Electricians in factories need to tap a fused 200 A supply from an overhead busway wherever a machine stands, without shutting the busway down. The product is a fusible busway plug: a fused switch in a box, for dry indoor use at 240 V, 60 Hz, three phases and neutral, to UL 857.

It is pushed onto the live busway while off and worked from the floor with a hook stick (20 mm hook). Switching speed must not depend on the user's hand. It must not be fitted, removed or opened while on (a tool may override the cover), nor switched on while open. It takes padlocks, fits one way round, and connects earth first.

The maker is a switchgear builder working mainly in sheet metal, with no money for large press tools. Volume is 1,200 a year; factory cost should stay under $650 without fuses.

Given interfaces, mm:
- Busway front 240 wide, 2 thick, edges turned back 20. Four bars 6.35 thick at 62 pitch start 19 behind it, under an outlet 221 x 50. A notch 8 wide, 74 off centre, ends 72 along the busway from the outlet's middle. One slot, 21 x 5, lies 62 off centre on the other side, 52 the other way. Each edge has a bare earth pad.
- Class J 200 A fuses, 41.3 x 146, holes 111 apart.
- 3/0 copper cable, 2 inch conduit.

| Target | Limit |
|---|---|
| Current, continuous | 200 A |
| Fault level | 200 kA |
| Pull at the handle | 200 N at most |
| Open gap per pole, not counting floating metal | 15 mm at least |
| Air gap between phases / to earthed metal, unless insulation stands between | 19 / 12.7 mm |
| Straight space before phase and neutral terminals | 165 mm at least |
| Cover opening | 100° at least |
| Size, with handle sweep: across / along busway / in front of it | 600 / 640 / 265 mm |
| Mass without fuses | 24 kg at most |

## Design

**What the brief fixes**

The stabs must sit at 62 mm pitch, so the poles do too. Three loads govern: 200 A of continuous heating, a fault that the fuses clear but the switch must carry until then, and 200 N at the handle, which may also be pulled hard against its stops.

**Decisions**

1. **Switch, fuses and terminals in one line.** From the rear edge of the line conductors to the front of the lugs takes 295 mm. With 167 mm of cable space and 16 mm at the line end, the box is 478 mm long. Stacking the fuses over the switch would shorten it. But the arc cover already stands 177.5 mm in front of the busway. A 41.3 mm fuse with 12.7 mm on each side, the cover sheet and a latch rising 27 mm would reach 273 mm, over the 265 limit.

2. **An aluminium body, the rest of the shell in steel.** Body, cover and load wall have about 0.75 m² of sheet, or 9 kg in 1.5 mm steel. The plug would then weigh 25.5 kg without fuses, 1.5 over the limit. Aluminium of equal stiffness is about 2.2 mm thick and weighs half as much. It costs several times more per kilogram and needs its own welding set-up, so the cost aim keeps steel wherever the mass limit allows. Only the body, of 2.3 mm (0.090 in) sheet, and the rails and hood welded to it are aluminium. The line wall is 2.5 mm because it carries the handle.

3. **A spring throws the blades.** With blades fixed to the handle, a one-second pull would open a 30 mm gap at about 0.25 mm per half cycle, so the arc could restrike again and again. Instead the handle turns a snap plate past dead centre against a compression spring, which then finishes the stroke.
   - The spring has a rate of 10 N/mm and 170 N at OFF. It works between a 50 mm crank and an abutment 160 mm from the pivot. The distance from abutment to crank pin shortens from 147.8 to 110 mm, so the force peaks near 550 N.
   - The plate swings 122° and the blades 45°. A curved slot gives 77° of lost motion, so in opening the plate strikes the blades' bail 22° past dead centre, with about 13 N m.
   - The fork round the drive arm is 64° wide, so the plate can run ahead of a slow hand.

4. **A 200 mm handle.** Spring torque peaks near 15.9 N m and the linkage ratio at about 1.34, so the eye needs at most 15.9 × 1.34 / 0.2 = 107 N before friction. A 100 mm handle would need over 200 N and fail. The eye is 25 mm for the hook.

5. **Two blades grip each contact.** Currents running the same way in two parallel blades pull them together, so a fault tightens the joint. Each blade is 24 x 2 mm silvered copper. The pair carries 200/96 = 2.1 A/mm², and 2.8 beside the link hole. Disc springs on shoulder rivets press the pair, so rivet length sets the force rather than a fitter.

6. **Gap and arc.** At OFF the blade's lower edge stands (62 − 3)/√2 − 12 = 29.7 mm from the contact. Four notched steel plates over each contact split and cool the arc. The contact rises to a horn beneath them, where the blade tips leave last. By way of the lowest plate the gaps still add up to 4.4 + 14.4 = 18.8 mm.

7. **Stabs through shared windows.** Each bar end has two sprung copper fingers, 5 mm apart for the 6.35 mm busbar. All four stabs pass through one window in the back and one in the pan, so no steel closes round a single phase and heats. Moulded sleeves stand between stabs and sheet metal where air alone is too short.

8. **Mounting that enforces the order.** The ground fingers meet the busway's sides about 40 mm before the plug is home. The stabs are 42 mm long and the bars lie 19 mm behind the front, so they meet only in the last 23 mm and earth connects first. A key 48 mm long enters the busway's single slot. Turned end for end, it lands on the front before the stabs enter. Four hooks clamp the busway's turned edges.

9. **Interlocks driven by the parts they guard.**
   - The bail rocks a probe. At ON it hooks behind the busway front, or lands on it if the plug is offered up while on.
   - The bail's end blocks a catch on the cover. A screwdriver through a slot in the cover frees it.
   - With the cover open, a slide rises 18 mm and its 13.2 mm slot traps the handle shaft's 12 mm flats at OFF.

**Making 1,200 a year**

- Enclosure, pan, levers and brackets: laser cut and bent, with no large dies. Steel weldments are spot welded; the body, rails and hood are 5052 aluminium, TIG welded in short runs. All are then powder coated with earth points masked; loose levers are zinc plated.
- Straps, contacts, terminals and neutral: 5 mm copper, laser cut, bent and silver plated. The ground fingers are made the same way from 1.5 mm copper alloy.
- Blades, stab fingers, backing springs and arc plates: small blanking or progressive tools, since each plug uses six to twelve.
- Bases: compression-moulded BMC with draft; the line and load bases are cored from below.
- Rotor segments and arc cover: injection-moulded flame-retardant PBT, shaped without side cores.
- Lugs: sawn from one aluminium extrusion. Arc chute cheeks: routed laminate.
- Pivots, abutment, spacer, toggle rivet and stay pins: turned. Bail rod and drive arm: sawn from bar and cross drilled. Shoulder and blade rivets: cold headed. Coil springs: wound. Labels: die cut.
- Bought: fuses, insulators, disc and wave springs, clinch nuts and studs, screws, stab rivets, clips and spring pins.

**Assembly**

1. Weld and coat the body, the pan, the line wall, and the cover with its load wall; press in clinch nuts and studs. Brush the body's bare earth points and coat them with joint compound, then fit the stab base, ground fingers and ground lug.
2. On the bench, rivet fingers to the line straps and neutral, and blades to their terminals and rotor segments. Bolt the phase parts to the line base.
3. Cock the main spring on its guide with a forked keeper and build the snap mechanism on its plate.
4. Build probe, bases, neutral, mechanism, bail, chutes and arc cover on the pan. Pull the keeper once the bail is in.
5. Lower the pan into the body and screw it from the back.
6. Fit the line wall with slide, latch and shaft, engaging the drive arm in the fork; add the handle.
7. Fit cover and load wall as one unit, screw on the stay pins with the cover open, then add clamps and labels. Fuses go in on site.

**Check against the brief**

The model below doesn't yet have the changes called for under air gaps, speed and arc gas, nor the marking at the lugs; all four hold up its release.

- 200 A continuous: to be tested. About 70 W over 0.6 m² of free surface at 8 W/m²K warms the skin by about 15 K; the joints will run hotter.
- 200 kA: to be tested with the fuses fitted.
- Handle pull: to be tested. The estimate with friction is 130 to 165 N.
- Open gap: met, 18.8 mm without the floating plates, where 15 is asked.
- Air gaps: met between phases on the drawn sizes; they are at least 19 mm apart. To earthed metal, not yet shown. The narrowest open gap is about 13.3 mm, from the neutral to the drive arm at ON, and play in the shaft and stops could use up the 0.6 mm over the limit. The neutral bar must be cut back under the arm, and the tolerances of the other narrow gaps added up, before release. A dielectric test follows.
- Terminal space: met, 167 mm against 165.
- Fuses, cable and conduit: met. The fuse studs stand 111 mm apart, the lugs' 19 mm bores take 3/0 copper, about 12 mm bare, and the right side has a 63 mm knockout for 2 inch conduit.
- Cover: met; the stays stop it at 110°, beyond the 100° needed.
- Size: met, 536 mm across with the handle level in mid-swing, 571 along and 237 in front; the limits are 600, 640 and 265.
- Mass: met. It is 23.4 kg with fuses, less 3 × 0.38, or 22.3 kg of the 24 allowed. Body, rails and hood weigh 3.0 kg in aluminium; in steel they would weigh 6.2 kg.
- Cost: not costed, so the $650 isn't shown; the parts and labour must be priced at 1,200 a year. The aluminium body adds to it; steel sheet elsewhere, cutting without large dies, shared brackets and standard fasteners serve it.
- Interlocks, one-way fit and earth-first contact: provided by the geometry above, to be tried on the first unit.
- Padlocks: met; one joins the handle to its stop at OFF, another goes through the latch.
- Speed independent of the hand: missed at the end of opening. If the handle is held still at dead centre, the fork lets the plate run about 53° ahead, so the spring throws the blades through 53 − 22 = 31° of their 45°, and the rest follows the hand. The plate must be free to run 22 + 45 = 67° ahead, so the fork must be at least 64 + 14 = 78° wide. The handle must then swing further at its OFF end to carry the plate past dead centre, with a detent to hold it there and the finger that frees stuck blades set back, so that the hand can't open them before the spring does; its travel and pull must be worked out again.
- Arc gas: missed; see the last weak spot.
- UL 857: to be tested.

Weak spots, all still open:
- The bail stops by flexing, and the blades may swing an estimated 6 to 9° past each end; this needs an endurance test, and a stiffer bail or a second stop if it fails.
- Blade drag in opening, estimated at 7 N m against the spring's 13, is also unproven. It must be measured on the first unit, and the disc or main springs changed if too little is left over.
- The lugs accept 350 kcmil, but the box has bending space for 3/0 only. A marking at the lugs must say so; the model has none yet.
- Arc gas vents into the box. I can't leave it so: it could carry an arc from the line conductors, ahead of the fuses, to the earthed line wall. An insulating barrier must stand between them, and a switching test must show that it holds and still lets the gas out. A flat plate won't do. Only 4.2 mm lies between the arc cover and the latch's rivets, so a 1.5 mm plate would leave each pole a channel of about 2.7 x 62 = 170 mm² behind a vent of 8 x 90 = 720 mm². If the poles shared that channel, their gas could carry an arc between phases. The barrier and the gas's way out must be worked out together.

design.py (build123d, millimetres) builds the pieces and their assembly, and ends with product, the parts list, where each made piece names the folder of its shop programs. Its other words: bodies: what moves as one, the first standing still; joins: how the copies of a body hold; joints: a tree, each at 0 in the pose drawn; after: joints that move first; flexible: thin and springy; stops: copies that meet at the end of a range; loops: pins that close a linkage; followers: pushed along until they touch; springs: their two ends; order: each copy with the way it comes from, and how far; show: about six seconds of the product at work; stands: false if it is held, hung or bolted down; mounted: what a wall, door or bench holds; along: threaded on before the wire is fixed; pushed: stays until it is moved on; part_of: the larger machine; seat: steadied by a rider; yearly: how many are made in a year; spec: the ratings, loads, sizes and flows of such a product; tools: tool points with their payload; harnesses: wires and cables with their ends, holds and runs, cut to length. Part 1 of 2:

FILE: design.py
"""Fusible busway plug: 200 A, 240 V, three phases and neutral."""
from math import asin, atan2, cos, degrees, hypot, radians, sin, tan

from build123d import *


# Stock and holes
SHEET, BODY_T, PAN_T, WALL_T, PLATE, HEAVY, COPPER = 1.5, 2.3, 2, 2.5, 3, 5, 5
PILOT, M5, SCREW_CLEAR, CLINCH, M6, M6_CLEAR, M8, M8_CLEAR = 4.1, 5, 5.8, 6.4, 6, 6.6, 8, 8.2
DRAFT = 1

# Box
WIDTH, LENGTH, DEPTH = 440, 478, 210
BACK = 50  # height of the back on its rails
TOP = BACK + DEPTH
RIM = TOP - SHEET
SIDE, END = WIDTH / 2, LENGTH / 2
LOAD_FACE, LINE_FACE = -END - SHEET, END + WALL_T
FLANGE = 20
CONDUIT, KNOCKOUT = 63, (-180, 90)  # for 2 inch conduit, in the right side
WALL_SCREWS = [(x, TOP - down) for x in (-210, 210) for down in (48, 165)]
COVER_W, COVER_L, LIP, COVER_PLAY = 450, 492, 17, 0.6
HINGE_X, HINGE_W, HINGE_BAR, COVER_SWING = 161, 15, 5.5, 110
HINGE_Y, HINGE_Z = (SHEET - COVER_L) / 2, TOP - LIP + HINGE_BAR / 2
CURL = -HINGE_Y - END - 2 * SHEET
HOOD_Y, HOOD_TOP, HOOD_L, HOOD_H, HOOD_OUT = -76, TOP - 25, 146, 120, 20
RELEASE_X, RELEASE_Y = 166, 20
FILM, LABEL_X, ON_Y, OFF_Y, STRIP_Y = 0.25, 197.5, 210, 156, -221

# Friction stays of the cover
STAY_Y, STAY_PIN_Y, STAY_HEX, STAY_NECK, STAY_OFF, STAY_SPRING, STAY_WASHER = -118, 24, 17, 8, 7, 2.5, 1.6
CLIP_D, CLIP_T, CLIP_END, CLIP_Z = 7, 0.9, 2.5, STAY_OFF + PAN_T + STAY_SPRING + STAY_WASHER  # DIN 6799
STAY_X, STAY_PIN_L = SIDE - BODY_T - STAY_OFF - PAN_T / 2, CLIP_Z + CLIP_END

# Faces on the maker's busway. Its front is 240 wide, of 2 mm sheet with the edges turned back 20, and its bars
# of 6.35 begin 19 behind the front. An outlet is 221 x 50, with a notch 8 wide for the probe that ends 72 from its middle,
# a slot 21 x 5 on one side only for the key, and a bare earth pad on each edge.
BUSWAY_W, BUSWAY_EDGE, BUSWAY_T = 240, 20, 2
RAIL_X, RAIL_L = BUSWAY_W / 2 + 0.5, 410
SHELF, SHELF_L, KEY_X, KEY_W, KEY_L = BACK + 22, 276, 62, 20, 48
CLAMP_X, CLAMP_OUT, CLAMP_SLIDE, CLAMP_DRAW, CLAMP_T, CLAMP_W, CLAMP_HOOK = BUSWAY_W / 2 - BUSWAY_T, 22, 13, 4, 6, 32, 15
GROUND_X, GROUND_Y, GROUND_LUG = 158, 221, (175, -100)

# Poles
PITCH = 62
NEUTRAL_X, *POLES = STABS = [(i - 1.5) * PITCH for i in range(4)]
PAN, PAN_W, PAN_FRONT, PAN_REAR = BACK + 25, 433, -84, 235
PAN_SCREWS = [(x, y) for x in (-204, 204) for y in (-55, 205)]
BASE_H, DECK_T, BASE_WALL = 40, 5, 4
DECK = PAN + BASE_H
AXIS_Y, AXIS_H = 120, 39  # the bail flexes as it stops, so the blades have room to swing past ON
AXIS_Z = DECK + AXIS_H
STAB_Y, STRAP_W, WINDOW, SLEEVE_W, SLEEVE_L = AXIS_Y + 71, 30, (230, 56), 29, 42
STAB_STUDS = [(x, y) for x in (-PITCH, PITCH) for y in (-34, 34)]
LEAF_T, LEAF_W, BACKING_T, STAB_ROOT, STAB_FREE, STAB_RIVETS = 2, 24, 0.8, 28, 34, (8, 20)
STAB_KNEE, STAB_BOW, BACKING_END = 15, 1.5, 31
STAB_HOLE, STAB_GRIP = 4.1, COPPER + 2 * (LEAF_T + BACKING_T)
STUD_X, JOINT_STUDS, STRAP_BOLT, BARRIER_X = 22, (-8, 8), 24, 42.5
BLADE_L, BLADE_LINK, BLADE_HOLE, DISC_H, BLADE_FOLLOW = 80, 32, 6, 2.9, 0.3
BLADE_FACE = COPPER / 2 + LEAF_T
CONTACT_H, HORN_ANGLE, BEVEL, BEVEL_ANGLE = AXIS_H + 3 - COPPER, 30, 1.8, 25
CONTACT_FRONT = STRAP_W / 2 - LEAF_W
FUSE_D, FUSE_L, FUSE_BODY, FUSE_BLADE, FUSE_T, FUSE_HOLES = 41.3, 146, 76.2, 28.6, 4.8, 111  # UL 248-8 Class J, 200 A
LINE_STUD_Y = 90
LOAD_STUD_Y = LINE_STUD_Y - FUSE_HOLES
FUSE_Z = DECK + COPPER
# The lugs take 6 AWG to 350 kcmil; the 167 in front of them is bending space for 3/0 copper, the wire for 200 A
LUG_W, LUG_H, LUG_BLOCK, LUG_TANG, LUG_SCREW, LUG_BORE, LUG_BORE_Z = 32, 46, 30, 10, -36, 19, 21.5
LUG_BOLTS = (-16, LUG_SCREW)
LOAD_DECK, LOAD_Y, LOAD_L, LOAD_EAR = FUSE_Z - LUG_TANG, -42, 74, 10
LINE_X, LINE_FRONT, LINE_REAR = POLES[1] + BARRIER_X - PITCH / 2, 75, 231
BASE_W = 3 * PITCH + BASE_WALL
LINE_SCREWS = [(LINE_X + x, y) for x in (-103, 103) for y in (90, 222)]
LOAD_SCREWS = [(POLES[1] + STUD_X + x, LOAD_Y + y) for x in (-103, 103) for y in (-23, 23)]
POST_H, POSTS_Y, LINK_X = 30, (LOAD_STUD_Y, 145), NEUTRAL_X - 21

# Arc chutes and their cover, from the blades' axis
ARC_W, ARC_T, ARC_TAB, ARC_TAB_Y, ARC_LEVELS = 20, 1.5, 12, 90, (22, 30, 38, 46)
CHEEK_T, TENON, TENON_Y = 1.5, 8, 95
CHEEKS = [x + side * (ARC_W + CHEEK_T) / 2 for x in POLES for side in (-1, 1)]
SHIELD_Y, SHIELD_L, SHIELD_H, SHIELD_WALL, SHIELD_DRAFT = 74.5, 70, 110, 2.5, 0.6
SHIELD_SCREWS = [(LINE_X + x, AXIS_Y + 56) for x in (-101, 101)]
SILL_Y, SILL_H = 44.5, 15

# Snap mechanism
PLAY, FORK_PLAY = 0.3, 2
CATCH_X = RELEASE_X + 8
MECH_X, BEARING_X, ARM_T = -188, 146, 10
PIVOT_D, PIVOT_L, PIVOT_HEX, PIVOT_HEAD, STUD_L, STUD_PLAIN = 14, 16, 22, 3, 14, 2
PIVOT_HOLE = PIVOT_D + 0.1
MECH_SCREWS = [(-17, y) for y in (-135, -75, -25, 25)]
PAN_NUTS = LINE_SCREWS + LOAD_SCREWS + [(MECH_X + x, AXIS_Y + y) for x, y in MECH_SCREWS]
BAIL_D, BAIL_R, BAIL_OFF, BAIL_SWING, BAIL_FROM, BAIL_TO, PIN_D, ARM_W = 14, 42, 108, 45, MECH_X - 6, CATCH_X + 8, 4, 24
BAIL_HOLE = BAIL_D + 0.1
ARMS_X = (MECH_X + PLAY, BEARING_X + 3)
# The snap plate rests so many degrees from the spring's dead centre. It flies 22 past centre before it strikes the closed
# blades, with 12.8 N m against their drag of 7, and its fork lets it run 53 ahead of a handle that is held still.
PAST_OFF, PAST_ON = 67, 55
SNAP_X, SNAP_SWING = MECH_X + ARM_T + 2 * PLAY, PAST_OFF + PAST_ON
FORK, PRONG_R, KICK_ANGLE, KICK_R = 64, 95, -18.5, 96
TOGGLE_R, TOGGLE_D, TOGGLE_COLLAR, TOGGLE_NECK = 50, 16, 4, 4
ABUTMENT_Y, SPRING_FROM, GUIDE_W, GUIDE_L = -160, 13, 22, 154
RIVET_D, RIVET_TAIL, RIVET_HEAD, RIVET_HEAD_H, SHOULDER = 8, 6, 14, 2, PLATE + PLAY
RIVET_HOLE, LEVER_HOLE = RIVET_TAIL + 0.1, RIVET_D + PLAY
LEVER_RIVET = (RIVET_D, SHOULDER, RIVET_TAIL, WALL_T, RIVET_HEAD)  # shoulder and its length, tail and its grip, head
BLADE_RIVET = (BLADE_HOLE - 0.1, 2 * BLADE_FACE + DISC_H, 4, 1, 12)
GUIDE_X = SNAP_X + HEAVY + TOGGLE_COLLAR + TOGGLE_NECK / 2
ABUTMENT_D, ABUTMENT_L = 16, GUIDE_X - SHOULDER / 2 - MECH_X
ABUTMENT_CLIP = ABUTMENT_L + SHOULDER

# Handle
HANDLE_X, HANDLE_L, HANDLE_W, HANDLE_RISE, EYE = -88, 200, 46, 26, 25
HANDLE_Y = END + 10
HANDLE_SWING, STOP_GAP, PADLOCK = 64, 40, (42, 26)
BORE, SHAFT_D, FLATS, COLLAR_D, COLLAR = 20, 19.7, 12, 28, 14
DRIVE_Y, DRIVE_RISE, DRIVE_D, DRIVE_HOLE, DRIVE_L = AXIS_Y + 65, 35, 13, 13.1, 116
WAVE_OD, WAVE_ID, WAVE_T, FRICTION_H = 46.6, 39.2, 0.6, 2.2
SPACER_D, SPACER_L, SPIGOT_D, SPIGOT_L = 48, HANDLE_Y - FRICTION_H - LINE_FACE, 38.5, 1.4
SHAFT_END, SHAFT_TAP = HANDLE_Y + HEAVY - 0.2 - DRIVE_Y, 14
SLIDE_FLAT, SLIDE_FLAT_W = END - 5 - DRIVE_Y, 6

# Latch and interlocks
LEVER_Y = END - SHOULDER / 2
LATCH_HEAD_X, LATCH_X, LATCH_Z, LATCH_STOP, LATCH_SWING = 7, 22, TOP - 70, 35, 9
SLIDE_LIFT, SLIDE_SPARE, SLIDE_RIVET = 18, 3, 70
WALL_RIVETS = [(HANDLE_X, AXIS_Z + SLIDE_RIVET), (LATCH_X, LATCH_Z), (LATCH_X, LATCH_Z + LATCH_STOP)]
RETURN_X, RETURN_Y, RETURN_L = (HANDLE_X - 20, HANDLE_X + 27), END - 15, (63, 49)  # springs of the slide and the latch
RETURN_Z = [RIM - WALL_T - length for length in RETURN_L]
BRACKET_H, PROBE_X, PROBE_Y = 22, -74, AXIS_Y + 3
CATCH_SWING, CATCH_SPRING, CATCH_LEAD = 22, 24, 10

UP = (Align.CENTER, Align.CENTER, Align.MIN)
DOWN = (Align.CENTER, Align.CENTER, Align.MAX)


def polar(r, angle):
    return r * cos(radians(angle)), r * sin(radians(angle))


BAIL, BAIL_ON = (Vector(AXIS_Y, AXIS_Z) + polar(BAIL_R, BAIL_OFF - turn) for turn in (0, BAIL_SWING))
TOGGLE = Vector(AXIS_Y, AXIS_Z) + polar(-TOGGLE_R, PAST_OFF)
REACH = TOGGLE - (AXIS_Y + ABUTMENT_Y, AXIS_Z)
GUIDE_ANGLE = degrees(atan2(REACH.Y, REACH.X))
MAIN_SPRING_L = REACH.length - SPRING_FROM - PLATE - TOGGLE_D / 2
CATCH_Y, CATCH_Z = BAIL_ON.X - CATCH_LEAD, RIM - BRACKET_H
STAY_Z = RIM - BRACKET_H
STAY_OPEN = Vector(STAY_Y - HINGE_Y, STAY_Z - HINGE_Z).rotate(Axis.Z, COVER_SWING) + (HINGE_Y, HINGE_Z)
STAY_L = (STAY_OPEN - (STAY_PIN_Y, STAY_Z)).length
PROBE_Z = PAN + BRACKET_H
PROBE_LEAN = degrees(atan2(PROBE_Y - BAIL.X, BAIL.Y - PROBE_Z))


def prong_angle():
    """At OFF the fork's lower prong lies under the drive arm and keeps the handle on its stop."""
    out, up = DRIVE_Y - AXIS_Y, (HANDLE_X - SNAP_X - HEAVY) * tan(radians(DRIVE_RISE))
    middle = atan2(up, out)
    half_arm = PLAY + DRIVE_D / 2 * hypot(sin(middle), cos(middle) / cos(radians(DRIVE_RISE)))
    return degrees(middle - asin(half_arm / hypot(out, up)))


def bent(plane, points, t, start, end, r=None):
    """A strip bent along a centre line in a plane, from start to end across it; inside radius r, or t."""
    path = [Vector(p) for p in points]
    ways = [(b - a).normalized() for a, b in zip(path, path[1:])]
    with BuildPart() as strip:
        with BuildSketch(plane.offset(start)):
            for side in (Side.LEFT, Side.RIGHT):
                with BuildLine():
                    at = path[0]
                    for corner, before, after in zip(path[1:], ways, ways[1:]):
                        setback = ((r or t) + t / 2) * tan(radians(before.get_angle(after)) / 2)
                        Line(at, corner - before * setback)
                        at = corner + after * setback
                        TangentArc(corner - before * setback, at, tangent=before)
                    Line(at, path[-1])
                    offset(amount=t / 2, side=side)
                make_face()
        extrude(amount=end - start, dir=plane.z_dir)
    return strip.part


def curved_slot(r, start, sweep, width):
    with BuildSketch() as slot:
        with BuildLine(mode=Mode.PRIVATE):
            arc = CenterArc((0, 0), r, start, sweep)
        SlotArc(arc, width)
    return slot.sketch


def ring(outer, inner, height):
    with BuildPart() as tube:
        Cylinder(outer / 2, height, align=UP)
        Hole(inner / 2)
    return tube.part


def hexagon(flats, height):
    with BuildPart() as bar:
        with BuildSketch():
            RegularPolygon(flats / 2, 6, major_radius=False)
        extrude(amount=height)
    return bar.part


def clip_pin(d, groove):
    with BuildPart() as pin:
        Cylinder(d / 2, groove + CLIP_END, align=UP)
        add(Pos(Z=groove) * ring(d + 1, CLIP_D, CLIP_T + 0.05), mode=Mode.SUBTRACT)
    return pin.part


def probe_slot():
    with BuildSketch() as slot, Locations((PROBE_X, PROBE_Y + 8)):
        RectangleRounded(6, 38, 1)
    return slot.sketch


# ---- Enclosure

def make_body():
    m, high, flat = BODY_T / 2, RIM - BACK, END - 2 * BODY_T
    with BuildPart() as body:
        add(bent(Plane.XY, [(SIDE - m, 0), (SIDE - m, END - m), (SIDE - FLANGE, END - m)], BODY_T, 5, high))
        mirror(about=Plane.YZ)
        add(bent(Plane.YZ, [(0, m), (END - m, m), (END - m, FLANGE)], BODY_T, FLANGE + 1 - SIDE, SIDE - FLANGE - 1))
        mirror(about=Plane.XZ)
        add(bent(Plane.XZ, [(m - SIDE, high), (m - SIDE, m), (SIDE - m, m), (SIDE - m, high)], BODY_T, -flat, flat))
        with BuildSketch():
            with Locations((0, STAB_Y)):
                RectangleRounded(*WINDOW, 4)
                with Locations(STAB_STUDS):
                    Circle(M5 / 2)
            add(probe_slot())
            with Locations(PAN_SCREWS):
                Circle(SCREW_CLEAR / 2)
            with Locations((-GROUND_X, GROUND_Y), (GROUND_X, GROUND_Y)):
                Circle(M6_CLEAR / 2)
            with Locations(GROUND_LUG), Locations([(0, y) for y in LUG_BOLTS]):
                Circle(M6_CLEAR / 2)
        extrude(amount=BODY_T, mode=Mode.SUBTRACT)
        with BuildSketch(Plane.XZ), Locations((0, -BACK)), Locations(WALL_SCREWS):
            Circle(CLINCH / 2)
        with BuildSketch(Plane.YZ), Locations((STAY_PIN_Y, STAY_Z - BACK)):
            Circle(SCREW_CLEAR / 2)
        extrude(amount=END, both=True, mode=Mode.SUBTRACT)
        with BuildSketch(Plane.YZ.offset(-SIDE)), Locations((HOOD_Y, HOOD_TOP - BACK - 30)), GridLocations(0, 14, 1, 3):
            SlotOverall(110, 5)  # vents under the hood
        with BuildSketch(Plane.YZ.offset(SIDE - BODY_T)), Locations(KNOCKOUT), PolarLocations(0, 3):
            add(curved_slot((CONDUIT - SHEET) / 2, 4, 112, SHEET))
        extrude(amount=BODY_T, mode=Mode.SUBTRACT)
    return body.part


def end_plate(t):
    with BuildPart() as wall:
        with BuildSketch(Plane.XZ):
            RectangleRounded(WIDTH, RIM - BACK, 2, align=(Align.CENTER, Align.MIN))
            with Locations((0, -BACK)), Locations(WALL_SCREWS):
                Circle(SCREW_CLEAR / 2, mode=Mode.SUBTRACT)
        extrude(amount=-t)
    return wall.part


def make_load_wall():
    m, high, x = SHEET / 2, RIM - BACK, SIDE - FLANGE - 3
    with BuildPart() as wall:
        add(end_plate(SHEET))
        with BuildSketch(Plane.XZ), Locations((0, high)):
            RectangleRounded(2 * x + 4, 10, 0.9)
        extrude(amount=-SHEET, mode=Mode.SUBTRACT)
        add(bent(Plane.YZ, [(m, high - 10), (m, high - m), (12, high - m)], SHEET, -x, x))  # stiffens it at the hinges
    return wall.part


def make_line_wall():
    """A heavier end plate with the handle's bearing, two spring anchors, and two ears that centre the shut cover"""
    m, high, ear = WALL_T / 2, RIM - BACK, COVER_W / 2 - SHEET - COVER_PLAY
    anchor = bent(Plane.YZ, [(m, high - 12), (m, high - m), (RETURN_Y - END - 6, high - m)], WALL_T, -7, 7)
    with BuildPart() as wall:
        add(end_plate(WALL_T))
        with BuildSketch(Plane.XZ):
            Polygon((SIDE, high - 15), (ear, high - 13), (ear, high - 8), (SIDE, high - 2), align=None)
            mirror(about=Plane.YZ)
        extrude(amount=WALL_T, dir=(0, 1, 0))
        with BuildSketch(Plane.XZ):
            with Locations((HANDLE_X, AXIS_Z - BACK)):
                Circle(BORE / 2)
            with Locations((0, -BACK)), Locations(WALL_RIVETS):
                Circle(RIVET_HOLE / 2)
            with Locations([(x, high) for x in RETURN_X]):
                RectangleRounded(20, 14, 1.2)
        extrude(amount=-WALL_T, mode=Mode.SUBTRACT)
        with Locations([(x, 0) for x in RETURN_X]):
            add(anchor)
            with Locations((0, RETURN_Y - END)):
                Hole(1.5)
    return wall.part


def make_cover():
    m, x, y = SHEET / 2, COVER_W / 2, COVER_L / 2
    short = 2 * SHEET + PLAY
    with BuildPart() as cover:
        add(bent(Plane.XZ, [(m - x, -LIP), (m - x, -m), (x - m, -m), (x - m, -LIP)], SHEET, short - y, y - short))
        add(bent(Plane.YZ, [(m - y, -LIP), (m - y, -m), (y - m, -m), (y - m, -LIP)], SHEET, short - x, x - short))
        with BuildSketch(Plane.XY.offset(-LIP)):  # the lips run on to close the corners
            with GridLocations(COVER_W - SHEET, 0, 2, 1):
                Rectangle(SHEET, COVER_L - 2 * SHEET - 1)
            with GridLocations(0, COVER_L - SHEET, 1, 2):
                Rectangle(COVER_W - SHEET, SHEET)
        extrude(amount=LIP - 2.5 * SHEET)
        with BuildSketch():
            with Locations((LATCH_HEAD_X - 6, LEVER_Y + 0.5)):
                RectangleRounded(38, 7, 1)  # room for the latch's head to swing
            with Locations((RELEASE_X, RELEASE_Y)):
                SlotOverall(9, 4, rotation=90)
        extrude(amount=-SHEET, mode=Mode.SUBTRACT)
        with BuildSketch(Plane.XZ.offset(y)), Locations([(at, HINGE_BAR - LIP) for at in (-HINGE_X, HINGE_X)]):
            Rectangle(HINGE_W + 1.2, 2.8, align=(Align.CENTER, Align.MIN))
        extrude(amount=-SHEET, mode=Mode.SUBTRACT)
    return cover.part


def make_hinge():
    """A tab curled three quarters round the bar under the cover's slot."""
    with BuildPart() as hinge:
        with BuildSketch(Plane.YZ):
            Circle(CURL + SHEET)
            Circle(CURL, mode=Mode.SUBTRACT)
            Rectangle(5, 5, align=(Align.MIN, Align.MAX), mode=Mode.SUBTRACT)
            with Locations((CURL, 0)):
                Rectangle(SHEET, 18, align=(Align.MIN, Align.MAX))
        extrude(amount=HINGE_W / 2, both=True)
    return hinge.part


def make_cover_stay():
    """It drags under the springs on its pin, and the end of its slot stops the open cover"""
    near = STAY_PIN_Y - STAY_Y - 4
    with BuildPart() as stay:
        with BuildSketch():
            SlotCenterPoint((STAY_L / 2, 0), (0, 0), 22)
            SlotCenterPoint(((near + STAY_L - PLAY / 2) / 2, 0), (near, 0), STAY_NECK + PLAY, mode=Mode.SUBTRACT)
            Circle(LEVER_HOLE / 2, mode=Mode.SUBTRACT)
        extrude(amount=PAN_T / 2, both=True)
    return stay.part


def make_stay_pin():
    with BuildPart() as pin:
        add(hexagon(STAY_HEX, STAY_OFF))
        add(clip_pin(STAY_NECK, CLIP_Z))
        Hole(M5 / 2)
    return pin.part


def make_side_hood():
    m, y = SHEET / 2, (HOOD_L - SHEET) / 2
    face, flat = m - HOOD_OUT, HOOD_L / 2 - 2 * SHEET
    with BuildPart() as hood:
        add(bent(Plane.XY, [(-m, -y - 16), (-m, -y), (face, -y), (face, y), (-m, y), (-m, y + 16)], SHEET, -HOOD_H, -2 * SHEET))
        add(bent(Plane.XZ, [(face, -HOOD_H), (face, -m), (-0.5, -m)], SHEET, -flat, flat))
    return hood.part


def make_label(width=40, length=52):
    with BuildPart() as label:
        with BuildSketch():
            RectangleRounded(width, length, 6)
        extrude(amount=FILM)
    return label.part


def make_name_strip():
    return make_label(188, 33)


# ---- Mounting on the busway

def make_rail():
    m = PAN_T / 2
    return bent(Plane.XZ, [(26, -m), (m, -m), (m, 12 - BACK), (m + 5, 0.4 - BACK)], PAN_T, -RAIL_L / 2, RAIL_L / 2)


def make_clamp_bracket():
    """A channel that stands on the busway with both legs, so that the clamps' pull doesn't bend the end wall."""
    m, low, far = PLATE / 2, BACK - SHELF, 2 * CLAMP_OUT - PLATE / 2
    with BuildPart() as bracket:
        add(bent(Plane.YZ, [(m, low), (m, -m), (far, -m), (far, low)], PLATE, -SHELF_L / 2, SHELF_L / 2))
        with BuildSketch(), Locations((0, CLAMP_OUT)), GridLocations(2 * CLAMP_X + CLAMP_SLIDE, 0, 2, 1):
            SlotCenterToCenter(CLAMP_SLIDE, M6_CLEAR)
        extrude(amount=-PLATE, mode=Mode.SUBTRACT)
    return bracket.part


def make_key_bracket():
    """Its key bears the plug along the busway; end for end, it lands on the front while the stabs are still outside."""
    with BuildPart() as bracket:
        add(make_clamp_bracket())
        with BuildSketch(Plane.XZ) as key:
            with Locations((KEY_X, BACK - SHELF)):
                Rectangle(KEY_W, KEY_L, align=(Align.CENTER, Align.MAX))
            chamfer(key.vertices().group_by(Axis.Y)[0], 5)
        extrude(amount=-PLATE)
    return bracket.part


def make_clamp():
    """A hook whose toe rises behind the busway's edge; its bolt, in line with that edge, draws it up with 2 kN. Slid out, it clears the housing."""
    m, web, tip, toe, slope = CLAMP_T / 2, 16, -10, -8.5, tan(radians(CLAMP_HOOK))
    edge = BACK - BUSWAY_EDGE - SHELF + PLATE + CLAMP_DRAW - m / cos(radians(CLAMP_HOOK))
    with BuildPart() as clamp:
        add(bent(Plane.XZ, [(tip, -m), (web, -m), *[(x, edge - x * slope) for x in (web, toe)]], CLAMP_T, -CLAMP_W / 2, CLAMP_W / 2))
        Hole(M6 / 2, CLAMP_T)
    return clamp.part


def make_ground_finger():
    """Drawn free: the busway's side meets it before the stabs touch, and when seated bends it 1.4 outward, for about 90 N."""
    m, side = SHEET / 2, BUSWAY_W / 2 - GROUND_X
    with BuildPart() as finger:
        add(bent(Plane.XZ, [(9, -m), (side + 2, -m), (side - 2.5, -34), (side + 4, -47)], SHEET, -LEAF_W / 2, LEAF_W / 2))
        Hole(M6_CLEAR / 2)
    return finger.part


def make_stab_base():
    """Four sleeves shroud the stabs from above the pan into the busway, with 2 of room all round them."""
    with BuildPart() as base:
        with BuildSketch():
            RectangleRounded(WINDOW[0] + 14, WINDOW[1] + 26, 4)
        extrude(amount=BASE_WALL, taper=DRAFT)
        for reach in (21, -32):
            with BuildSketch(), GridLocations(PITCH, 0, 4, 1):
                RectangleRounded(SLEEVE_W, SLEEVE_L, 4)
            extrude(amount=reach, taper=DRAFT)
            with BuildSketch(), GridLocations(PITCH, 0, 4, 1):
                Rectangle(SLEEVE_W - 2 * BASE_WALL, SLEEVE_L - 2 * BASE_WALL)
            extrude(amount=reach, taper=-DRAFT, mode=Mode.SUBTRACT)
        with Locations(STAB_STUDS):
            Hole(SCREW_CLEAR / 2)
    return base.part


def stab_leaf(points, t, r):
    with BuildPart() as leaf:
        add(bent(Plane.XZ, [(x + t / 2, z) for x, z in points], t, -LEAF_W / 2, LEAF_W / 2, r))
        with Locations([Pos(0, 0, z) * Rot(Y=90) for z in STAB_RIVETS]):
            Hole(STAB_HOLE / 2)
    return leaf.part


def make_stab_finger():
    """Bowed clear of the bar's edge, so that only the crest near its tip bears on the bar, with about 90 N."""
    return stab_leaf([(0, STAB_ROOT), (0, 0), (STAB_BOW, -STAB_KNEE), (0, -STAB_FREE), (3.5, -STAB_FREE - 8)], LEAF_T, 2 * LEAF_T)


def make_backing_spring():
    tip = STAB_BOW * (STAB_FREE - BACKING_END) / (STAB_FREE - STAB_KNEE)
    return stab_leaf([(0, STAB_ROOT), (0, 0), (STAB_BOW + 1.2, -STAB_KNEE), (tip, -BACKING_END)], BACKING_T, 5 * BACKING_T)


# ---- Current path

def make_line_strap():
    """Two bolts join it to the fixed contact, metal to metal; a third holds its tab to the base."""
    m = COPPER / 2
    with BuildPart() as strap:
        add(bent(Plane.XZ, [(STUD_X + 9, m), (0, m), (0, BACK - DECK)], COPPER, -STRAP_W / 2, STRAP_W / 2))
        with Locations((STUD_X, STRAP_BOLT - 1)):
            Box(18, 18, COPPER, align=UP)
        with Locations([(STUD_X, y) for y in (*JOINT_STUDS, STRAP_BOLT)]):
            Hole(M6_CLEAR / 2)
        with Locations([Pos(0, 0, BACK - DECK + z) * Rot(Y=90) for z in STAB_RIVETS]):
            Hole(STAB_HOLE / 2)
    return strap.part


def make_fixed_contact(bevelled=True):
    """Its top rises to a horn under the arc plates, where the blades' tips leave it last."""
    m, top = COPPER / 2, Plane(Pos(0, CONTACT_FRONT, CONTACT_H) * Rot(X=90 + HORN_ANGLE))
    with BuildPart() as contact:
        add(bent(Plane.XZ, [(STUD_X, m), (0, m), (0, 2 * CONTACT_H)], COPPER, -STRAP_W / 2, -CONTACT_FRONT))
        with Locations((STUD_X, 0)):
            Box(18, STRAP_W, COPPER, align=UP)
        with Locations([(STUD_X, y) for y in JOINT_STUDS]):
            Hole(M6_CLEAR / 2)
        with BuildSketch(top):
            Rectangle(2 * COPPER, CONTACT_H, align=(Align.CENTER, Align.MIN))
            for side in (-1, 1) * bevelled:
                Polygon((side * m, 0), (side * (m - BEVEL), 0), (side * m, -BEVEL / tan(radians(BEVEL_ANGLE))), align=None)
        extrude(amount=2 * STRAP_W, both=True, mode=Mode.SUBTRACT)
    return contact.part


def make_hinge_terminal():
    m, stud = COPPER / 2, LINE_STUD_Y - AXIS_Y
    with BuildPart() as terminal:
        add(bent(Plane.XZ, [(STUD_X, m), (0, m), (0, AXIS_H + LEAF_W / 2)], COPPER, -LEAF_W / 2, LEAF_W / 2))
        fillet(terminal.edges().filter_by(Axis.X).group_by(Axis.Z)[-1], 10)
        with Locations((STUD_X, stud / 2)):
            Box(LEAF_W, LEAF_W - stud, COPPER, align=UP)
        with Locations((STUD_X, 0), (STUD_X, stud)):
            Hole(M6_CLEAR / 2)
        with Locations(Pos(0, 0, AXIS_H) * Rot(Y=90)):
            Hole(BLADE_HOLE / 2)
    return terminal.part


def make_contact_blade():
    with BuildPart() as blade:
        with BuildSketch() as outline:
            Rectangle(BLADE_L, LEAF_W, align=(Align.MIN, Align.CENTER))
            fillet(outline.vertices().group_by(Axis.X)[-1], 3)
            Circle(LEAF_W / 2)
            with Locations((0, 0), (BLADE_LINK, 0)):
                Circle(BLADE_HOLE / 2, mode=Mode.SUBTRACT)
        extrude(amount=LEAF_T / 2, both=True)
    return blade.part


def make_neutral_bar():
    m, x, low = COPPER / 2, LINK_X - NEUTRAL_X, BACK - PAN - POST_H
    length = STAB_Y + STRAP_W / 2 - (LOAD_STUD_Y + LUG_SCREW - LUG_BLOCK / 2)
    with BuildPart() as bar:
        add(bent(Plane.XZ, [(x, m), (0, m), (0, low)], COPPER, -STRAP_W / 2, STRAP_W / 2))
        with Locations((x, (STRAP_W - length) / 2)):
            Box(25, length, COPPER, align=UP)
        with Locations([(x, y - STAB_Y) for y in (*POSTS_Y, LOAD_STUD_Y + LUG_SCREW)]):
            Hole(M6_CLEAR / 2)
        with Locations([Pos(0, 0, low + z) * Rot(Y=90) for z in STAB_RIVETS]):
            Hole(STAB_HOLE / 2)
    return bar.part


def make_lug(drilled=True):
    near, far = LUG_SCREW + LUG_BLOCK / 2, LUG_SCREW - LUG_BLOCK / 2
    with BuildPart() as lug:
        with BuildSketch(Plane.YZ) as section:
            Polygon((far, 0), (12, 0), (12, LUG_TANG), (near, LUG_TANG), (near, LUG_H), (far, LUG_H), align=None)
            fillet(section.vertices(), 1.5)
        extrude(amount=LUG_W / 2, both=True)
        if drilled:
            Hole(M6_CLEAR / 2)
            with Locations([(0, y) for y in LUG_BOLTS]):
                Hole(M6 / 2)
            with BuildSketch(Plane.XZ.offset(-far)), Locations((0, LUG_BORE_Z)):
                Circle(LUG_BORE / 2)
            extrude(amount=-LUG_BLOCK, mode=Mode.SUBTRACT)
            with Locations((0, LUG_SCREW, LUG_H)):
                Hole(8, LUG_H - LUG_BORE_Z)
    return lug.part


# ---- Insulation and arc control

def base_block(length, height, rows, screws, ear_w, ear_t, studs):
    """A deck on walls, with a cell under each pole, an ear at each screw, and a blind pocket that keeps each stud's head from turning."""
    cell, deck = (length - BASE_WALL) / rows, Plane.XY.offset(height)
    with BuildPart() as block:
        with BuildSketch():
            RectangleRounded(BASE_W, length, 3)
        extrude(amount=height, taper=DRAFT)
        with BuildSketch(), Locations(screws):
            RectangleRounded(22, ear_w, 2)
        extrude(amount=ear_t, taper=DRAFT)
        with BuildSketch(), GridLocations(PITCH, cell, 3, rows):
            RectangleRounded(PITCH - BASE_WALL, cell - BASE_WALL, 3)
        extrude(amount=height - DECK_T, taper=DRAFT, mode=Mode.SUBTRACT)
        with BuildSketch(), Locations(screws):
            Circle(SCREW_CLEAR / 2)
        extrude(amount=ear_t, taper=-DRAFT, mode=Mode.SUBTRACT)
        with BuildSketch(deck), Locations(studs):
            Rectangle(17, 17)
        extrude(amount=-10, taper=DRAFT)
        with BuildSketch(deck), Locations(studs):
            RegularPolygon(5.25, 6, major_radius=False)
        extrude(amount=-6.9, taper=DRAFT, mode=Mode.SUBTRACT)
        with Locations(deck), Locations(studs):
            Hole(7.3, 1.3)
    return block.part


def make_line_base():
    middle = (LINE_FRONT + LINE_REAR) / 2
    studs = [(x + STUD_X - LINE_X, y - middle) for x in POLES for y in (LINE_STUD_Y, *[STAB_Y + s for s in JOINT_STUDS])]
    block = base_block(LINE_REAR - LINE_FRONT, BASE_H, 2, [(x - LINE_X, y - middle) for x, y in LINE_SCREWS], 11.5, BASE_WALL, studs)
    deck = Plane.XY.offset(BASE_H)
    with BuildPart() as base:
        with Locations((LINE_X, middle)):
            add(block)
        with BuildSketch(), Locations(SHIELD_SCREWS):
            RectangleRounded(18, 13, 2)
        extrude(amount=BASE_H, taper=DRAFT)
        with BuildSketch(deck), Locations([(x + BARRIER_X, AXIS_Y - 2) for x in POLES[:2]]):
            RectangleRounded(BASE_WALL, 80, 1)
        extrude(amount=20, taper=DRAFT)
        with BuildSketch(deck), Locations([(x, AXIS_Y + SILL_Y) for x in POLES]):
            RectangleRounded(18, 3, 1)  # sills close the arc cover's slots under the blades
        extrude(amount=SILL_H, taper=DRAFT)
        with BuildSketch(deck):
            with Locations([(x, STAB_Y) for x in POLES]):
                Rectangle(18, STRAP_W + 1)
            with Locations([(x, AXIS_Y + TENON_Y) for x in CHEEKS]):
                Rectangle(CHEEK_T + 0.4, TENON + 0.4)
        extrude(amount=-DECK_T, taper=DRAFT, mode=Mode.SUBTRACT)
        with Locations([(x + STUD_X, y) for x in POLES for y in (AXIS_Y, STAB_Y + STRAP_BOLT)]):
            Hole(M6_CLEAR / 2)
        with Locations(deck), Locations(SHIELD_SCREWS):
            Hole(PILOT / 2, 12)
    return base.part


def make_load_base():
    middle, high = POLES[1] + STUD_X, LOAD_DECK - PAN
    studs = [(x - POLES[1], LOAD_STUD_Y - LOAD_Y) for x in POLES]
    with BuildPart() as base:
        add(base_block(LOAD_L, high, 1, [(x - middle, y - LOAD_Y) for x, y in LOAD_SCREWS], 20, LOAD_EAR, studs))
        with BuildSketch(Plane.XY.offset(high)), GridLocations(PITCH, 0, 2, 1):
            RectangleRounded(BASE_WALL, LOAD_L - 4, 1.5)
        extrude(amount=LUG_H, taper=DRAFT)
        with BuildSketch(Plane.XY.offset(high)), GridLocations(PITCH, 0, 3, 1), GridLocations(LUG_W + BASE_WALL + 0.4, 0, 2, 1):
            RectangleRounded(BASE_WALL, LOAD_L - 10, 1)  # ribs keep the lugs from turning
        extrude(amount=6, taper=DRAFT)
        with Locations(studs), Locations([(0, y) for y in LUG_BOLTS]):
            Hole(M6_CLEAR / 2)
    return base.part


def make_rotor_segment():
    """A sleeve on the bail with a web that is riveted between the two blades of a pole; its boss lets them close in as they wear."""
    eye = Vector(BLADE_LINK, 0) - polar(BAIL_R, BAIL_OFF - BAIL_SWING)
    half = (PITCH - PLAY) / 2
    with BuildPart() as segment:
        with BuildSketch():
            SlotCenterPoint(eye / 2, eye, 16)
        extrude(amount=1.8)
        with Locations(eye):
            Cylinder(6, COPPER / 2 - BLADE_FOLLOW, align=UP)
            Hole(BLADE_HOLE / 2 + 0.1)
        Cone(9.8, 9.4, half, align=UP)
        Cone(BAIL_D / 2 + 0.1, BAIL_D / 2 + 0.4, half, align=UP, mode=Mode.SUBTRACT)
        mirror(about=Plane.XY)
    return segment.part


def make_arc_plate(blank=False):
    """Its tabs pass through the cheeks and are spread behind them."""
    width = ARC_TAB if blank else ARC_TAB + 2
    head = CHEEK_T * (ARC_TAB + 2) / width
    with BuildPart() as plate:
        with BuildSketch() as outline:
            with Locations((0, -10)):
                Rectangle(ARC_W, 40)
            with Locations((0, BLADE_L + 1 - ARC_TAB_Y)):
                Rectangle(12, 30, align=(Align.CENTER, Align.MAX), mode=Mode.SUBTRACT)
            fillet(outline.vertices(), 1.5)
            Rectangle(ARC_W + 2 * CHEEK_T, ARC_TAB)
            with GridLocations(ARC_W + 2 * CHEEK_T + head, 0, 2, 1):
                Rectangle(head, width)
        extrude(amount=ARC_T / 2, both=True)
    return plate.part


def make_chute_cheek():
    front, rear, slot = TENON_Y - 7, TENON_Y + 7, ARC_T + 0.2
    with BuildPart() as cheek:
        with BuildSketch() as outline:
            Polygon((front, 0), (rear, 0), (rear, SHIELD_H), (50, SHIELD_H), (50, 12), (front, 12), align=None)
            fillet(outline.vertices().group_by(Axis.Y)[1], 2)
            with Locations((TENON_Y, -4)):
                Rectangle(TENON, SHIELD_H + SHIELD_WALL + 4, align=(Align.CENTER, Align.MIN))
            with Locations((TENON_Y, SHIELD_H / 2)), GridLocations(TENON, SHIELD_H + slot, 2, 2):
                Circle(slot / 2, mode=Mode.SUBTRACT)  # the cutter's run-out lets the shoulders seat
            with Locations([(ARC_TAB_Y, AXIS_H + z) for z in ARC_LEVELS]):
                SlotOverall(ARC_TAB + 1.2, slot, mode=Mode.SUBTRACT)
        extrude(amount=CHEEK_T / 2, both=True)
    return cheek.part


def make_arc_cover():
    """A cell for each pole. The contact lies 22 behind the blade slot, beyond a fingertip; gas leaves behind the chute, away from the door."""
    middle = AXIS_Y + SHIELD_Y
    with BuildPart() as cover:
        with BuildSketch(), Locations((LINE_X, middle)):
            RectangleRounded(3 * PITCH + SHIELD_WALL, SHIELD_L, SHIELD_WALL + 2)
        extrude(amount=SHIELD_H + SHIELD_WALL, taper=SHIELD_DRAFT)
        with BuildSketch(), Locations(SHIELD_SCREWS):
            RectangleRounded(16, 11, 2)
        extrude(amount=SHIELD_WALL, taper=DRAFT)
        with BuildSketch(), Locations((LINE_X, middle)), GridLocations(PITCH, 0, 3, 1):
            RectangleRounded(PITCH - SHIELD_WALL, SHIELD_L - 2 * SHIELD_WALL, 2)
        extrude(amount=SHIELD_H, taper=SHIELD_DRAFT, mode=Mode.SUBTRACT)
        for width, high, way in ((12, SHIELD_H, 1), (8, 90, -1)):  # blade slots run to the roof, for the swing past OFF
            with BuildSketch(Plane.XZ.offset(-middle)), Locations([(x, 0) for x in POLES]):
                Trapezoid(width, high, 90 - SHIELD_DRAFT, align=(Align.CENTER, Align.MIN))
            extrude(amount=way * SHIELD_L, mode=Mode.SUBTRACT)
        with BuildSketch(Plane.XY.offset(SHIELD_H)), Locations([(x, AXIS_Y + TENON_Y) for x in CHEEKS]):
            Rectangle(CHEEK_T + 0.3, TENON + 0.3)
        extrude(amount=SHIELD_WALL, mode=Mode.SUBTRACT)
        with Locations(SHIELD_SCREWS):
            Hole(SCREW_CLEAR / 2)
    return cover.part


# ---- Pan and snap mechanism

def make_pan():
    """It stands on two inturned feet, clear of the body's sides."""
    m, low = PAN_T / 2, BACK + BODY_T + PAN_T / 2 - PAN
    x, front, rear, short = PAN_W / 2 - m, PAN_FRONT + m, PAN_REAR - m, 4 * m
    with BuildPart() as pan:
        add(bent(Plane.XZ, [(20 - x, low), (-x, low), (-x, -m), (x, -m), (x, low), (x - 20, low)], PAN_T, short - rear, -front - short))
        add(bent(Plane.YZ, [(front, low), (front, -m), (rear, -m), (rear, low)], PAN_T, 12 - x, x - 12))  # passes between the body's clinch nuts
        with BuildSketch():
            with Locations((0, STAB_Y)):
                RectangleRounded(3 * PITCH + SLEEVE_W + 3, SLEEVE_L + 3, 4)  # one window, so that no steel closes round a single phase
            add(probe_slot())
            with Locations((SNAP_X + HEAVY / 2, AXIS_Y + 22)):
                RectangleRounded(11, 76, 2)  # the fork dips through at ON
            with Locations(PAN_NUTS):
                Circle(CLINCH / 2)
            with Locations([(LINK_X, y) for y in POSTS_Y]):
                Circle(M6_CLEAR / 2)
        extrude(amount=-PAN_T, mode=Mode.SUBTRACT)
        with Locations((0, 0, low)), Locations(PAN_SCREWS):
            Hole(CLINCH / 2, PAN_T)
    return pan.part


def make_mechanism_plate():
    m, foot = PLATE / 2, PAN - AXIS_Z + PLATE / 2
    with BuildPart() as plate:
        add(bent(Plane.XZ, [(-25, foot), (-m, foot), (-m, 16)], PLATE, -35, 15 - ABUTMENT_Y))
        with BuildSketch(Plane.YZ):
            Polygon((-80, 16), (35, 16), (35, 50), (27, 58), (-28, 58), align=None)
        extrude(amount=-PLATE)
        with BuildSketch(Plane.YZ):
            add(curved_slot(BAIL_R, BAIL_OFF - 0.6, 1.2 - BAIL_SWING, BAIL_D + 1))  # its ends stop the bail
            with Locations((0, 0), (ABUTMENT_Y, 0)):
                Circle(M8_CLEAR / 2)
        extrude(amount=-PLATE, mode=Mode.SUBTRACT)
        with Locations(MECH_SCREWS):
            Hole(SCREW_CLEAR / 2)
    return plate.part


def angle_bracket(t, height, width, hole):
    """An angle on z = 0, its foot toward +x, with a pivot hole in its upright leg."""
    with BuildPart() as bracket:
        add(bent(Plane.XZ, [(16 + 4 * t, t / 2), (t / 2, t / 2), (t / 2, height + 12)], t, -width / 2, width / 2))
        fillet(bracket.edges().filter_by(Axis.X).group_by(Axis.Z)[-1], 8)
        with Locations(Pos(0, 0, height) * Rot(Y=90)):
            Hole(hole / 2)
    return bracket.part


def make_bail_bracket():
    return angle_bracket(PLATE, AXIS_Z - PAN, 44, M8_CLEAR)


def make_lever_bracket():
    return angle_bracket(WALL_T, BRACKET_H, 32, RIVET_HOLE)


def make_bail_rod():
    with BuildPart() as rod:
        Cylinder(BAIL_D / 2, BAIL_TO - BAIL_FROM, align=UP)
        with Locations([Pos(0, 0, x + ARM_T / 2 - BAIL_FROM) * Rot(X=90) for x in ARMS_X]):
            Hole(PIN_D / 2)
    return rod.part


def make_bail_arm():
    with BuildPart() as arm:
        with BuildSketch():
            SlotCenterPoint((BAIL_R / 2, 0), (BAIL_R, 0), ARM_W)
            with Locations((BAIL_R, 0)):
                RectangleRounded(ARM_W, ARM_W, 5)
                Circle(BAIL_HOLE / 2, mode=Mode.SUBTRACT)
            Circle(PIVOT_HOLE / 2, mode=Mode.SUBTRACT)
        extrude(amount=ARM_T)
        with Locations(Pos(BAIL_R, 0, ARM_T / 2) * Rot(X=90)):
            Hole(PIN_D / 2)
    return arm.part


def make_kicker_arm():
    """A bail arm with a finger. If the blades stick, the drive arm meets it just past dead centre: it frees them, or the handle stays short of OFF."""
    with BuildPart() as arm:
        add(make_bail_arm())
        with BuildSketch():
            Polygon((BAIL_R + 7, -ARM_W / 2), polar(60, KICK_ANGLE), polar(KICK_R, KICK_ANGLE), polar(KICK_R, KICK_ANGLE + 5),
                    (BAIL_R + 9, ARM_W / 2), (BAIL_R + 7, ARM_W / 2), (BAIL_R + 9, 0), align=None)
        extrude(amount=ARM_T)
    return arm.part


def make_snap_plate():
    """As it stands at OFF: a wide fork for the drive arm, a lost-motion slot for the bail and a tail for the main spring."""
    lower = prong_angle()
    upper, lost = lower + FORK, SNAP_SWING - BAIL_SWING
    eye = TOGGLE_D / 2 - 0.5
    tail = [Vector(p).rotate(Axis.Z, PAST_OFF) for p in ((-32, eye), (-TOGGLE_R, eye), (-TOGGLE_R, -eye), (-40, -eye), (-12, -16))]
    with BuildPart() as plate:
        with BuildSketch() as outline:
            Polygon(polar(PRONG_R, lower - 7), polar(PRONG_R, lower), polar(50, lower), polar(57, upper), polar(PRONG_R, upper),
                    polar(PRONG_R, upper + 7), polar(60, 122), polar(60, 160), polar(58, 194), *tail, align=None)
            fillet(outline.vertices().sort_by_distance(polar(-TOGGLE_R, PAST_OFF))[2:], 4)
            add(curved_slot(BAIL_R, BAIL_OFF + 0.6, lost - 1.2, BAIL_D + 1), mode=Mode.SUBTRACT)
            Circle(PIVOT_HOLE / 2, mode=Mode.SUBTRACT)
            with Locations(polar(-TOGGLE_R, PAST_OFF)):
                Circle(eye)
                Circle(RIVET_HOLE / 2, mode=Mode.SUBTRACT)
        extrude(amount=HEAVY)
    return plate.part


def make_guide_rod():
    """It rocks on the abutment and carries the main spring; its fork slides in the toggle rivet's neck."""
    seat, fork = REACH.length - TOGGLE_D / 2, RIVET_D + FORK_PLAY
    with BuildPart() as rod:
        with BuildSketch():
            RectangleRounded(2 * SPRING_FROM, GUIDE_W + 12, 1.5)
            RectangleRounded(GUIDE_L, GUIDE_W, 4, align=(Align.MIN, Align.CENTER))
            SlotCenterPoint((GUIDE_L, 0), (-ABUTMENT_Y - TOGGLE_R - 2, 0), fork, mode=Mode.SUBTRACT)
            Circle(LEVER_HOLE / 2, mode=Mode.SUBTRACT)
            with Locations((seat, 0)), GridLocations(0, GUIDE_W, 1, 2):
                RectangleRounded(3, 5, 0.5, mode=Mode.SUBTRACT)  # a forked keeper here holds the spring cocked until the bail is in
        extrude(amount=PLATE / 2, both=True)
    return rod.part


def make_spring_seat():
    with BuildPart() as seat:
        with BuildSketch():
            RectangleRounded(31, 31, 8)
            Rectangle(PLATE + PLAY, GUIDE_W + PLAY, mode=Mode.SUBTRACT)
        extrude(amount=PLATE)
    return seat.part


def stud_post(d, length):
    """A post on an M8 stud, whose plain root locates it in the plate."""
    with BuildPart() as post:
        Cylinder(d / 2, length, align=UP)
        Cylinder(M8 / 2, STUD_L, align=DOWN)
        chamfer(post.edges().sort_by(Axis.Z)[0], 0.8)
    return post.part


def make_abutment():
    with BuildPart() as post:
        add(stud_post(ABUTMENT_D, ABUTMENT_L))
        add(clip_pin(RIVET_D, ABUTMENT_CLIP))
    return post.part


def make_pivot_pin():
    with BuildPart() as pin:
        add(stud_post(PIVOT_D, PIVOT_L))
        add(Pos(Z=PIVOT_L) * hexagon(PIVOT_HEX, PIVOT_HEAD))
    return pin.part


def stepped_rivet(d, shoulder, tail, grip, head, blank=False):
    set_d, set_h = 1.5 * tail, tail / 3
    with BuildPart() as rivet:
        Cylinder(d / 2, shoulder, align=UP)
        with Locations((0, 0, shoulder)):
            Cylinder(head / 2, RIVET_HEAD_H, align=UP)
        Cylinder(tail / 2, grip, align=DOWN)
        with Locations((0, 0, -grip)):
            if blank:
                Cylinder(tail / 2, set_h * (set_d / tail) ** 2, align=DOWN)
            else:
                Cylinder(set_d / 2, set_h, align=DOWN)
    return rivet.part


def make_shoulder_rivet():
    return stepped_rivet(*LEVER_RIVET)


def make_toggle_rivet(blank=False):
    """The spring's seat bears on its collar and its head, one each side of the guide rod."""
    with BuildPart() as rivet:
        add(stepped_rivet(RIVET_D, TOGGLE_COLLAR + TOGGLE_NECK, RIVET_TAIL, HEAVY, TOGGLE_D, blank))
        Cylinder(TOGGLE_D / 2, TOGGLE_COLLAR, align=UP)
    return rivet.part


def make_blade_rivet():
    """Its plain shoulder is the blades' bearing, and its length sets their springs."""
    return stepped_rivet(*BLADE_RIVET)


def coil(wire, outer, length):
    return ring(outer, outer - 2 * wire, length)


MAIN_COIL, CATCH_COIL = (4, 32, MAIN_SPRING_L), (0.8, 9, BRACKET_H)
SLIDE_COIL, RETURN_COIL = ((0.8, 8, length) for length in RETURN_L)


def make_main_spring():
    return coil(*MAIN_COIL)


def make_slide_spring():
    return coil(*SLIDE_COIL)


def make_return_spring():
    return coil(*RETURN_COIL)


def make_catch_spring():
    return coil(*CATCH_COIL)


# ---- Handle

def make_handle():
    """Its tail swings between the stops; the ear lies on the lower one at OFF and takes a padlock."""
    m, low = HEAVY / 2, 13 - STOP_GAP
    tip = (STOP_GAP - low * cos(radians(HANDLE_SWING))) / sin(radians(HANDLE_SWING))
    with BuildPart() as handle:
        with BuildSketch(Plane.XZ):
            SlotCenterToCenter(2 * HANDLE_L, HANDLE_W, rotation=-HANDLE_RISE)
            with Locations(polar(-HANDLE_L, -HANDLE_RISE)):
                Circle(EYE / 2, mode=Mode.SUBTRACT)
            with Locations(Rot(Z=180) * Pos(0, -low), Rot(Z=-HANDLE_SWING) * Pos(0, STOP_GAP)):
                Rectangle(600, 200, align=(Align.CENTER, Align.MIN), mode=Mode.SUBTRACT)  # tail
        extrude(amount=-HEAVY)
        add(bent(Plane.YZ, [(m, low), (m, m - STOP_GAP), (PADLOCK[1] + 11, m - STOP_GAP)], HEAVY, tip - 36, tip))
        with Locations(PADLOCK):
            Hole(5)
        with BuildSketch(Plane.XZ):
            Circle(BORE / 2)
            Rectangle(FLATS + 0.2, BORE, mode=Mode.INTERSECT)
        extrude(amount=-HEAVY, mode=Mode.SUBTRACT)
    return handle.part


def make_handle_stop():
    m, z, out = PLATE / 2, STOP_GAP + PLATE / 2, HANDLE_Y + PADLOCK[1] - LINE_FACE
    with BuildPart() as stop:
        add(bent(Plane.YZ, [(18, z), (m, z), (m, -z), (out + 11, -z)], PLATE, -16, 28))
        with Locations((0, out)):
            Hole(5)
    return stop.part


def make_pivot_bracket():
    m, deep = PLATE / 2, DRIVE_Y + COLLAR + PLATE / 2 - END
    with BuildPart() as bracket:
        add(bent(Plane.XY, [(-54, -m), (-31, -m), (-31, deep), (31, deep), (31, -m), (54, -m)], PLATE, -24, 24))
        with Locations(Rot(X=90)):
            Hole(BORE / 2)
    return bracket.part


def make_handle_pivot():
    with BuildPart() as pivot:
        Cylinder(COLLAR_D / 2, 2 * COLLAR)
        Cylinder(SHAFT_D / 2, SHAFT_END, align=UP)
        chamfer(pivot.edges().sort_by(Axis.Z)[-1], 0.5)
        for z, width in ((SLIDE_FLAT, SLIDE_FLAT_W), (HANDLE_Y - DRIVE_Y, HEAVY)):
            with Locations((0, 0, z)), GridLocations(FLATS + 6, 0, 2, 1):
                Box(6, BORE, width, align=UP, mode=Mode.SUBTRACT)
        with Locations((0, 0, SHAFT_END)):
            Hole(M6 / 2, SHAFT_TAP)
            Hole(2.5, SHAFT_TAP + 4)
        with Locations(Rot(Z=DRIVE_RISE) * Rot(Y=90)):
            Hole(DRIVE_HOLE / 2)
        with Locations(Rot(Z=DRIVE_RISE) * Rot(X=90)):
            Hole(PIN_D / 2)
    return pivot.part


def make_drive_arm():
    with BuildPart() as arm:
        with Locations((0, 0, -COLLAR_D / 2)):
            Cylinder(DRIVE_D / 2, DRIVE_L + COLLAR_D / 2, align=UP)
        with Locations(Rot(Y=90)):
            Hole(PIN_D / 2)
    return arm.part


def make_spacer():
    """Its spigot centres the friction spring"""
    with BuildPart() as spacer:
        Cylinder(SPACER_D / 2, SPACER_L, align=UP)
        Cylinder(SPIGOT_D / 2, SPACER_L + SPIGOT_L, align=UP)
        Hole(BORE / 2)
    return spacer.part


# ---- Latch and interlocks

def spring_tab(x, top):
    """A tab on a lever of the line wall, bent inward, with a hole for a return spring's hook"""
    out = RETURN_Y - LEVER_Y
    with BuildPart() as tab:
        add(bent(Plane.YZ, [(0, top - 14), (0, top - PLATE / 2), (out - 5, top - PLATE / 2)], PLATE, x - 6, x + 6))
        with Locations((x, out, top)):
            Hole(1.5)
    return tab.part


def make_latch():
    """Its pivot lies straight under the nose, so a pull on the cover doesn't turn it."""
    high, head, arm = TOP - LATCH_Z + 1, LATCH_HEAD_X - LATCH_X, RETURN_X[1] - LATCH_X
    with BuildPart() as latch:
        with BuildSketch(Plane.XZ):
            with Locations((head, high)):
                Polygon((0, 0), (20, 0), (20, 4), (8, 20), align=None)  # nose
            SlotCenterPoint((head, (high + 16) / 2), (head, 0), 20)
            with Locations((head - 10, -10)):
                RectangleRounded(42, LATCH_STOP + 21, 10, align=Align.MIN)
            Polygon((0, -8), (0, 9), (arm - 6, 9), (arm - 6, 3), align=None)
            add(curved_slot(LATCH_STOP, 89.75, 0.5 - LATCH_SWING, LEVER_HOLE), mode=Mode.SUBTRACT)
            Circle(LEVER_HOLE / 2, mode=Mode.SUBTRACT)
            with Locations((head + 1, high + 10)):
                Circle(6, mode=Mode.SUBTRACT)  # padlock
        extrude(amount=PLATE / 2, both=True)
        add(spring_tab(arm, RETURN_Z[1] - LATCH_Z))
    return latch.part

def make_interlock_slide():
    high, low, tab, x = RIM - AXIS_Z, -SLIDE_LIFT - 29, RETURN_Z[0] - AXIS_Z, RETURN_X[0] - HANDLE_X
    with BuildPart() as slide:
        with BuildSketch(Plane.XZ):
            Polygon((x - 6, low), (26, low), (26, -1), (18, 7), (18, 14), (10, 22), (10, high), (-10, high), (-10, tab - 10),
                    (x - 6, tab - 10), align=None)
            SlotCenterPoint((0, -SLIDE_SPARE / 2 + 0.5), (0, -SLIDE_SPARE), BORE + 0.4, mode=Mode.SUBTRACT)
            Rectangle(FLATS + 1.2, SLIDE_LIFT + 11, align=(Align.CENTER, Align.MAX), mode=Mode.SUBTRACT)
            with Locations((0, SLIDE_RIVET - SLIDE_LIFT / 2)):
                SlotOverall(SLIDE_LIFT + RIVET_D, LEVER_HOLE, rotation=90, mode=Mode.SUBTRACT)
        extrude(amount=PLATE / 2, both=True)
        add(spring_tab(x, tab))
    return slide.part
